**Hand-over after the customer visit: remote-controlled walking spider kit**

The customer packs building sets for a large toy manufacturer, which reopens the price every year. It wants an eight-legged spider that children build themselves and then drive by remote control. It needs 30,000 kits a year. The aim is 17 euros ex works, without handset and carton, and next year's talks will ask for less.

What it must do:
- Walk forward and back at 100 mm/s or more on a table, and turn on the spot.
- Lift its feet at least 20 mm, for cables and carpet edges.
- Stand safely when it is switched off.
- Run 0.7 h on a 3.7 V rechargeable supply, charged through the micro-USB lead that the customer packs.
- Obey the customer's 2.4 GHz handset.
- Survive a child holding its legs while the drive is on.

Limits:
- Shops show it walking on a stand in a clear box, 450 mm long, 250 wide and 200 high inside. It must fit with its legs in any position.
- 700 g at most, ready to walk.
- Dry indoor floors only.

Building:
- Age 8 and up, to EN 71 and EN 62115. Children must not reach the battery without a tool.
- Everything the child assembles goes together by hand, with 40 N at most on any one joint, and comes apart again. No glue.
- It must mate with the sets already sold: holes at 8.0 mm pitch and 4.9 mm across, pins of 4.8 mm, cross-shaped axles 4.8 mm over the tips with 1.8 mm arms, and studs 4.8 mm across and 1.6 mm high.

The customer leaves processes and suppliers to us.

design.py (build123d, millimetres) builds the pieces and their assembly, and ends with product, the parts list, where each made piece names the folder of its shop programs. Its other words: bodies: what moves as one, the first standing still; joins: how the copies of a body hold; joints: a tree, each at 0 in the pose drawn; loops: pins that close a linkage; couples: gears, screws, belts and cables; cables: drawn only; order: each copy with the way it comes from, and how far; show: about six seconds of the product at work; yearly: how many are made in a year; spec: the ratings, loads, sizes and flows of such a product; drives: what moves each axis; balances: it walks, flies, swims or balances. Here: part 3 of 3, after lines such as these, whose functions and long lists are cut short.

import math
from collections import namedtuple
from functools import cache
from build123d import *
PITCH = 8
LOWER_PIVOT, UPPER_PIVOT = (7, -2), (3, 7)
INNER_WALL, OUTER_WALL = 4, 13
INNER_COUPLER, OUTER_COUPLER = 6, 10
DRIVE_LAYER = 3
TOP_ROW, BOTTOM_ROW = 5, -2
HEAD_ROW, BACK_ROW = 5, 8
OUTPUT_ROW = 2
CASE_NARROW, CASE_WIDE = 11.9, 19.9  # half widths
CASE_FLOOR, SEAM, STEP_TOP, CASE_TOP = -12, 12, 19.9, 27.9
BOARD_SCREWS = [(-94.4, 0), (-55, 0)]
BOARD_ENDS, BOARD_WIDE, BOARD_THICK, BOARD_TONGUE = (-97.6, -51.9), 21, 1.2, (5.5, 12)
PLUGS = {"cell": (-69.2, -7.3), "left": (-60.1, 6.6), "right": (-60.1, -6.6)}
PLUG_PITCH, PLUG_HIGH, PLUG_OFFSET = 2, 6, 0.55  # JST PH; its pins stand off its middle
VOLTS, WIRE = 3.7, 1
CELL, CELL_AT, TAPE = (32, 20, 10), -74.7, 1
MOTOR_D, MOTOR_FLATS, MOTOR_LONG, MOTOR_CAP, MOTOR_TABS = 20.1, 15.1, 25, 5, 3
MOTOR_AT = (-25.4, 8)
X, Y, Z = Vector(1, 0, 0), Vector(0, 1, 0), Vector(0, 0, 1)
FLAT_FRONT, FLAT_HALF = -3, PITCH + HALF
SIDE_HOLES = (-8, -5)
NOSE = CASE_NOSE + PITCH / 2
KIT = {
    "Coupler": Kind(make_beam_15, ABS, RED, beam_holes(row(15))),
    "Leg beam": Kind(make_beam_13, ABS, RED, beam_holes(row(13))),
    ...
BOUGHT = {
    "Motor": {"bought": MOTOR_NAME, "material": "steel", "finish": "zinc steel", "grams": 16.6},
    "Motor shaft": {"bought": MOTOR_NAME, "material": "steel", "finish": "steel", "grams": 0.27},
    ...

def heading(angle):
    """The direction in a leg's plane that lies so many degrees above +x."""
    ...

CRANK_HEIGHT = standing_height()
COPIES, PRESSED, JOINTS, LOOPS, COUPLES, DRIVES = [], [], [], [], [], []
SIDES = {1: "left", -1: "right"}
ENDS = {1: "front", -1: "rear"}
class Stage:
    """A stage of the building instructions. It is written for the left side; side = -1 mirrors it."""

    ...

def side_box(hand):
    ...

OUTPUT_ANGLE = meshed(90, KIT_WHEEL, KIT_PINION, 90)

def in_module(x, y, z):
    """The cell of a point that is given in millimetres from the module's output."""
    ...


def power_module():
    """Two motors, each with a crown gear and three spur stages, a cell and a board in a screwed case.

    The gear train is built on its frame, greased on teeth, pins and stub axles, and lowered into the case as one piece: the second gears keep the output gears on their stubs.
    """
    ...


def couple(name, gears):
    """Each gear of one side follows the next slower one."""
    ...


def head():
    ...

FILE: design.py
def abdomen():
    """The two top panels, and the mounts under their front edge."""
    stage, flat = Stage("abdomen"), Stage("flat panel")
    stage.put("Curved panel", (0, 0, BACK_ROW))
    flat.put("Flat panel", (0, 0, BACK_ROW))
    flat.put("Yellow hub pin", (FLAT_FRONT, 0, BACK_ROW), axis=Y, come=2 * Z)
    flat.push("Grey axle 3", (FLAT_FRONT, -1, BACK_ROW), along=Y, far=4)
    stage.fit(flat, -3 * X)
    for half in stage.both_sides():
        half.push("Black pin 2", (-3, 2, BACK_ROW), along=X)
        half.put("Joiner", (-4, 2, BACK_ROW), axis=Y, come=-3 * X)
        half.push("Black pin 2", (-5, 2, BACK_ROW), along=X)
        half.put("Sleeve", (-5, 2, BACK_ROW), along=Z, axis=X, come=-3 * X)
        half.push("Blue pin 2", (0, 2, BACK_ROW - 2), along=Z)
        half.put("Long cross block", (0, 2, BACK_ROW - 2), along=Y, axis=X, come=-3 * Z)
        half.push("Red axle 2", (0.25, 1, BACK_ROW - 2), along=-X)
        half.push("Stop axle 3", (0, 3, BACK_ROW - 2), along=-X, far=4)
        mount = half.part("abdomen mount")
        mount.put("Black beam 2", (-1, 3, TOP_ROW), along=Z, axis=X)
        mount.push("Blue pin 3", (-1, 3, TOP_ROW), along=X, back=True)
        for x in (0, 1):
            mount.put("Sleeve", (x, 3, TOP_ROW), along=Z, axis=X, come=3 * X)
        half.fit(mount, [-2 * X, -3 * Z])
        half.put("Red cross block", (-2, 3, TOP_ROW), along=Z, axis=Y, come=-3 * X)
    return stage


def spider():
    stage = Stage("spider")
    module, gears = power_module()
    stage.fit(module)
    for half in stage.both_sides():
        name, turned = SIDES[half.side], heading(OUTPUT_ANGLE)
        half.push("Red axle 2", (0, DRIVE_LAYER + 0.25, OUTPUT_ROW), along=-Y, axis=turned, body=f"{name} output gear")
        gears[name, "Kit pinion"] = half.put("Kit pinion", (0, DRIVE_LAYER, OUTPUT_ROW), along=turned, axis=Y, come=3 * Y, body=f"{name} output gear")
        half.push("Black pin 2", (1, DRIVE_LAYER, 3), (-1, DRIVE_LAYER, 3), along=-Y)
        for end in ENDS:
            half.put("Corner beam", (2 * end, DRIVE_LAYER, 3), along=-Z, across=-X * end, come=3 * Y)
    stage.fit(head(), 10 * X)
    stage.fit(abdomen(), 6 * Z)
    for half in stage.both_sides():
        half.push("Blue pin 3", (2, INNER_WALL, 3), (2, INNER_WALL, 1), along=-Y)
        half.push("Black pin 2", (-2, INNER_WALL, 3), (-2, INNER_WALL, 1), (-2, INNER_WALL, TOP_ROW), along=-Y)
        half.push("Black pin 2", (NOSE / PITCH, 2, OUTPUT_ROW + 2), along=-Y)
        half.push("Grey pin 2", (-10, 2, BACK_ROW), along=-Y)
        half.push("Blue pin 3", (-7, 1, BACK_ROW), along=Y, back=True)
        half.put("Bent strip", (-6, 2, BACK_ROW), along=-X, across=-Z, come=3 * Y)
        half.push("Blue pin 2", (-9, 2, BACK_ROW), along=Y, back=True)  # stops short of the flat panel, which two pins locate
        half.put("Black beam 7", (-9, 3, BACK_ROW), axis=Y, come=3 * Y)
        half.push("Blue pin 3", (SIDE_HOLES[0], 4, BACK_ROW), along=-Y)
        half.push("Black pin 2", (SIDE_HOLES[1], 4, BACK_ROW), along=-Y)
        half.put(f"{SIDES[half.side].capitalize()} side panel", (0, 4, BACK_ROW), come=3 * Y)
        box, gears[SIDES[half.side], "Kit wheel"] = side_box(half.side)
        half.fit(box, 8 * Y)
        half.push("Black pin 2", (3, INNER_WALL, 0), along=-X, far=2)
        couple(SIDES[half.side], gears)
    stage.put("Black beam 9", (3, -INNER_WALL, 0), along=Y, axis=X, come=[2.5 * X, -4 * Z])
    for end in ENDS:
        out, layer = X * end, INNER_COUPLER + (end < 0)
        stage.put(f"Black beam {2 * layer - 1}", (4 * end, 1 - layer, BOTTOM_ROW), along=Y, axis=X, come=[1.5 * out, -3 * Z])
        for half in stage.both_sides():
            stay = half.part(f"{ENDS[end]} pivot stay")
            stay.put("Hub axle", (6 * end, layer - 1, BOTTOM_ROW), along=-out, axis=Y)
            stay.put("Bush", (5 * end, layer - 1, BOTTOM_ROW), along=Z, axis=X, come=-3 * out)
            stay.push("Blue pin 2", (6 * end, layer, BOTTOM_ROW), along=-Y)
            stay.put("Pivot beam", (LOWER_PIVOT[0] * end, layer, BOTTOM_ROW), along=-out, axis=Y, come=3 * Y)
            half.fit(stay, [2.5 * out, -3 * Z])
            half.push("Pivot axle", (LOWER_PIVOT[0] * end, layer + 4, BOTTOM_ROW), along=-Y, far=6)
    return stage


def joins():
    """Every pin with each round hole that it stands in, and every axle with each cross hole."""
    bores = [(copy.name, (copy.place.from_local_coords(at)), copy.place.from_local_coords(axis) - copy.place.origin, kind) for copy in COPIES for at, axis, kind in KIT[copy.piece].holes]
    bores = [(name, tuple(at), axis, kind) for name, at, axis, kind in bores]
    found = set()
    for copy in COPIES:
        for start, end, kind in KIT[copy.piece].shanks:
            a, b = (tuple(copy.place.origin + copy.place.x_dir * x) for x in (start, end))
            for name, at, axis, grips in bores:
                if grips == kind and name != copy.name and math.dist(a, at) + math.dist(at, b) < end - start + 0.01 and abs(axis.dot(copy.place.x_dir)) > 0.99:
                    found.add((copy.name, name, kind))
    return sorted(found)


ORDER = spider().steps
BODIES = {"chassis": []}
for copy in COPIES:
    BODIES.setdefault(copy.body, []).append(copy.name)


def placed(piece):
    shape = made(KIT[piece].make)
    return [copy.place.location * shape for copy in COPIES if copy.piece == piece]


@cache
def made(make):
    return make()


def lead(colour, *points):
    """A wire inside the module, through points (x, y, z, direction) in its millimetres."""
    return {"d": WIRE, "finish": f"{colour} pvc", "through": [["chassis", in_module(x, y, z) * PITCH + Z * CRANK_HEIGHT, way] for x, y, z, way in points]}


def leads():
    """From each plug over an arch and down beside the board's tongue, to a motor's terminals or to the cell."""
    plugged, down, tab = SEAM + PLUG_HIGH, BOARD_SCREWS[1][0] + 0.8, MOTOR_AT[0] - MOTOR_LONG - MOTOR_TABS + 0.6
    for side, name in SIDES.items():
        x, y = PLUGS[name][0] - PLUG_OFFSET, PLUGS[name][1]
        for colour, pole in (("red", 1), ("black", -1)):
            pin, lane, terminal = y + side * pole * PLUG_PITCH / 2, side * (BOARD_TONGUE[1] / 2 + 1.6 + pole * 0.6), pole * MOTOR_D / 3
            yield lead(colour, (x, pin, plugged, Z), ((x + down) / 2, (pin + lane) / 2, plugged + 4, X), (down, lane, plugged, -Z), (down, lane, terminal + 5, -Z), (tab, side * MOTOR_AT[1], terminal, X - Z))
    (x, y), lane = PLUGS["cell"], 2 * WIRE + 0.2 - CASE_NARROW
    for k, colour in enumerate(("white", "black", "red")):
        pin, up, low, arch = x + (1 - k) * PLUG_PITCH, down - 2 + 1.2 * k, CASE_FLOOR + 9 - 1.2 * k, plugged + 5 + 1.2 * k
        yield lead(colour, (pin, y + PLUG_OFFSET, plugged, Z), ((x + down) / 2, lane, arch, X), (up, lane, plugged, -Z), (up, lane, 2, -Z), (CELL_AT + CELL[0] / 2 - 0.2, lane + 2, low, -X))


if __name__ == "__main__":
    assembly = Compound(children=[
        *placed("Coupler"),  # Coupler
        *placed("Leg beam"),  # Leg beam
        *placed("Upper rocker"),  # Upper rocker
        *placed("Lower rocker"),  # Lower rocker
        *placed("Shin"),  # Shin
        *placed("Toe"),  # Toe
        *placed("Ball holder"),  # Ball holder
        *placed("Ball"),  # Ball
        *placed("Crank"),  # Crank
        *placed("Middle web"),  # Middle web
        *placed("Pivot beam"),  # Pivot beam
        *placed("Link"),  # Link
        *placed("Split bracket"),  # Split bracket
        *placed("Frame"),  # Frame
        *placed("Black beam 2"),  # Black beam 2
        *placed("Black beam 3"),  # Black beam 3
        *placed("Black beam 7"),  # Black beam 7
        *placed("Black beam 9"),  # Black beam 9
        *placed("Black beam 11"),  # Black beam 11
        *placed("Black beam 13"),  # Black beam 13
        *placed("Corner beam"),  # Corner beam
        *placed("Head beam"),  # Head beam
        *placed("Bent strip"),  # Bent strip
        *placed("Black cross block"),  # Black cross block
        *placed("Red cross block"),  # Red cross block
        *placed("Yellow cross block"),  # Yellow cross block
        *placed("Long cross block"),  # Long cross block
        *placed("Sleeve"),  # Sleeve
        *placed("Bush"),  # Bush
        *placed("Joiner"),  # Joiner
        *placed("Black hub pin"),  # Black hub pin
        *placed("Yellow hub pin"),  # Yellow hub pin
        *placed("Red hub pin"),  # Red hub pin
        *placed("Hub axle"),  # Hub axle
        *placed("Red short hub axle"),  # Red short hub axle
        *placed("Black short hub axle"),  # Black short hub axle
        *placed("Black pin 2"),  # Black pin 2
        *placed("Red pin 2"),  # Red pin 2
        *placed("Blue pin 2"),  # Blue pin 2
        *placed("Blue pin 3"),  # Blue pin 3
        *placed("Grey pin 2"),  # Grey pin 2
        *placed("Grey pin 3"),  # Grey pin 3
        *placed("Smooth pin"),  # Smooth pin
        *placed("Axle pin"),  # Axle pin
        *placed("Red axle 2"),  # Red axle 2
        *placed("Grey axle 2"),  # Grey axle 2
        *placed("Grey axle 3"),  # Grey axle 3
        *placed("Red axle 3"),  # Red axle 3
        *placed("Black axle 3"),  # Black axle 3
        *placed("Black axle 4"),  # Black axle 4
        *placed("Crank pin"),  # Crank pin
        *placed("Pivot axle"),  # Pivot axle
        *placed("Grey axle 7"),  # Grey axle 7
        *placed("Stop axle 3"),  # Stop axle 3
        *placed("Stop axle 8"),  # Stop axle 8
        *placed("Kit pinion"),  # Kit pinion
        *placed("Kit wheel"),  # Kit wheel
        *placed("Head spine"),  # Head spine
        *placed("Head mount"),  # Head mount
        *placed("Left head panel"),  # Left head panel
        *placed("Right head panel"),  # Right head panel
        *placed("Face brick"),  # Face brick
        *placed("Neck brick"),  # Neck brick
        *placed("Jaw plate"),  # Jaw plate
        *placed("Jaw slope"),  # Jaw slope
        *placed("Neck slope"),  # Neck slope
        *placed("Eye"),  # Eye
        *placed("Fang"),  # Fang
        *placed("Fang arm"),  # Fang arm
        *placed("Fang stalk"),  # Fang stalk
        *placed("Flat panel"),  # Flat panel
        *placed("Curved panel"),  # Curved panel
        *placed("Left side panel"),  # Left side panel
        *placed("Right side panel"),  # Right side panel
        *placed("Case"),  # Case
        *placed("Lid"),  # Lid
        *placed("Motor pinion"),  # Motor pinion
        *placed("Crown gear"),  # Crown gear
        *placed("Second gear"),  # Second gear
        *placed("Third gear"),  # Third gear
        *placed("Output gear"),  # Output gear
        *placed("Output socket"),  # Output socket
        *placed("Gear frame"),  # Gear frame
        *placed("Gear pin"),  # Gear pin
        *placed("Pin plate"),  # Pin plate
        *placed("Board"),  # Board
        *placed("Motor"),  # Motor
        *placed("Motor shaft"),  # Motor shaft
        *placed("Screw"),  # Screw
        *placed("Cell"),  # Cell
        *placed("Tape"),  # Tape
    ])

product = {
    "name": "Remote-controlled walking spider kit",
    "yearly": 30000,
    "pieces": {name: BOUGHT.get(name) or {"folder": kind.make.__name__.removeprefix("make_"), "material": kind.material, "finish": kind.finish} for name, kind in KIT.items()},
    "bodies": BODIES,
    "joins": [*joins(), *[[*pair, "press"] for pair in PRESSED], ["Tape-1", "Case-1", "glue"], ["Cell-1", "Tape-1", "glue"]],
    "joints": sorted(JOINTS, key=lambda joint: joint["on"] != "chassis"),
    "loops": LOOPS,
    "couples": COUPLES,
    "drives": DRIVES,  # walking takes 0.043 N m at most at a crank; the speed is that without load
    "balances": True,
    # VBAT: the cell, 3.7 V, 2 A with both motors stalled, on three wires to BT1; it feeds both bridges and the regulator U3. The cell's protection board cuts a short.
    # +3V3: from U3, 20 mA, for the radio controller U1 and the lamp.
    # VBUS: 5 V from USB; U2 charges the cell from it at 0.25 A while the cell's thermistor allows.
    # Left motor: PTC fuse F1, Q1, Q2, Q5, Q6 and two wires from J2. Right motor: F2, Q3, Q4, Q7, Q8 and two wires from J3. A stalled motor takes 1 A and trips its fuse in a few seconds.
    # The power button, like a lost radio signal, has the controller stop both bridges; resistors hold every transistor off while it resets. There are no brakes, encoders or sensors.
    # The handset is a controller in a case of its own, with no cable to the spider, and is left out
    "cables": list(leads()),
    "order": ORDER,
    "show": [
        {"move": {"left crank": -1080, "right crank": -1080}, "seconds": 3, "steady": True},  # forward, 127 mm a turn
        {"move": {"left crank": -1440, "right crank": -720}, "seconds": 1.5, "steady": True},
        {"move": {"left crank": -1080, "right crank": -1080}, "seconds": 1.5, "steady": True},
    ],
    "spec": {"grams": 620, "volts": VOLTS, "run_hours": 0.7},
}
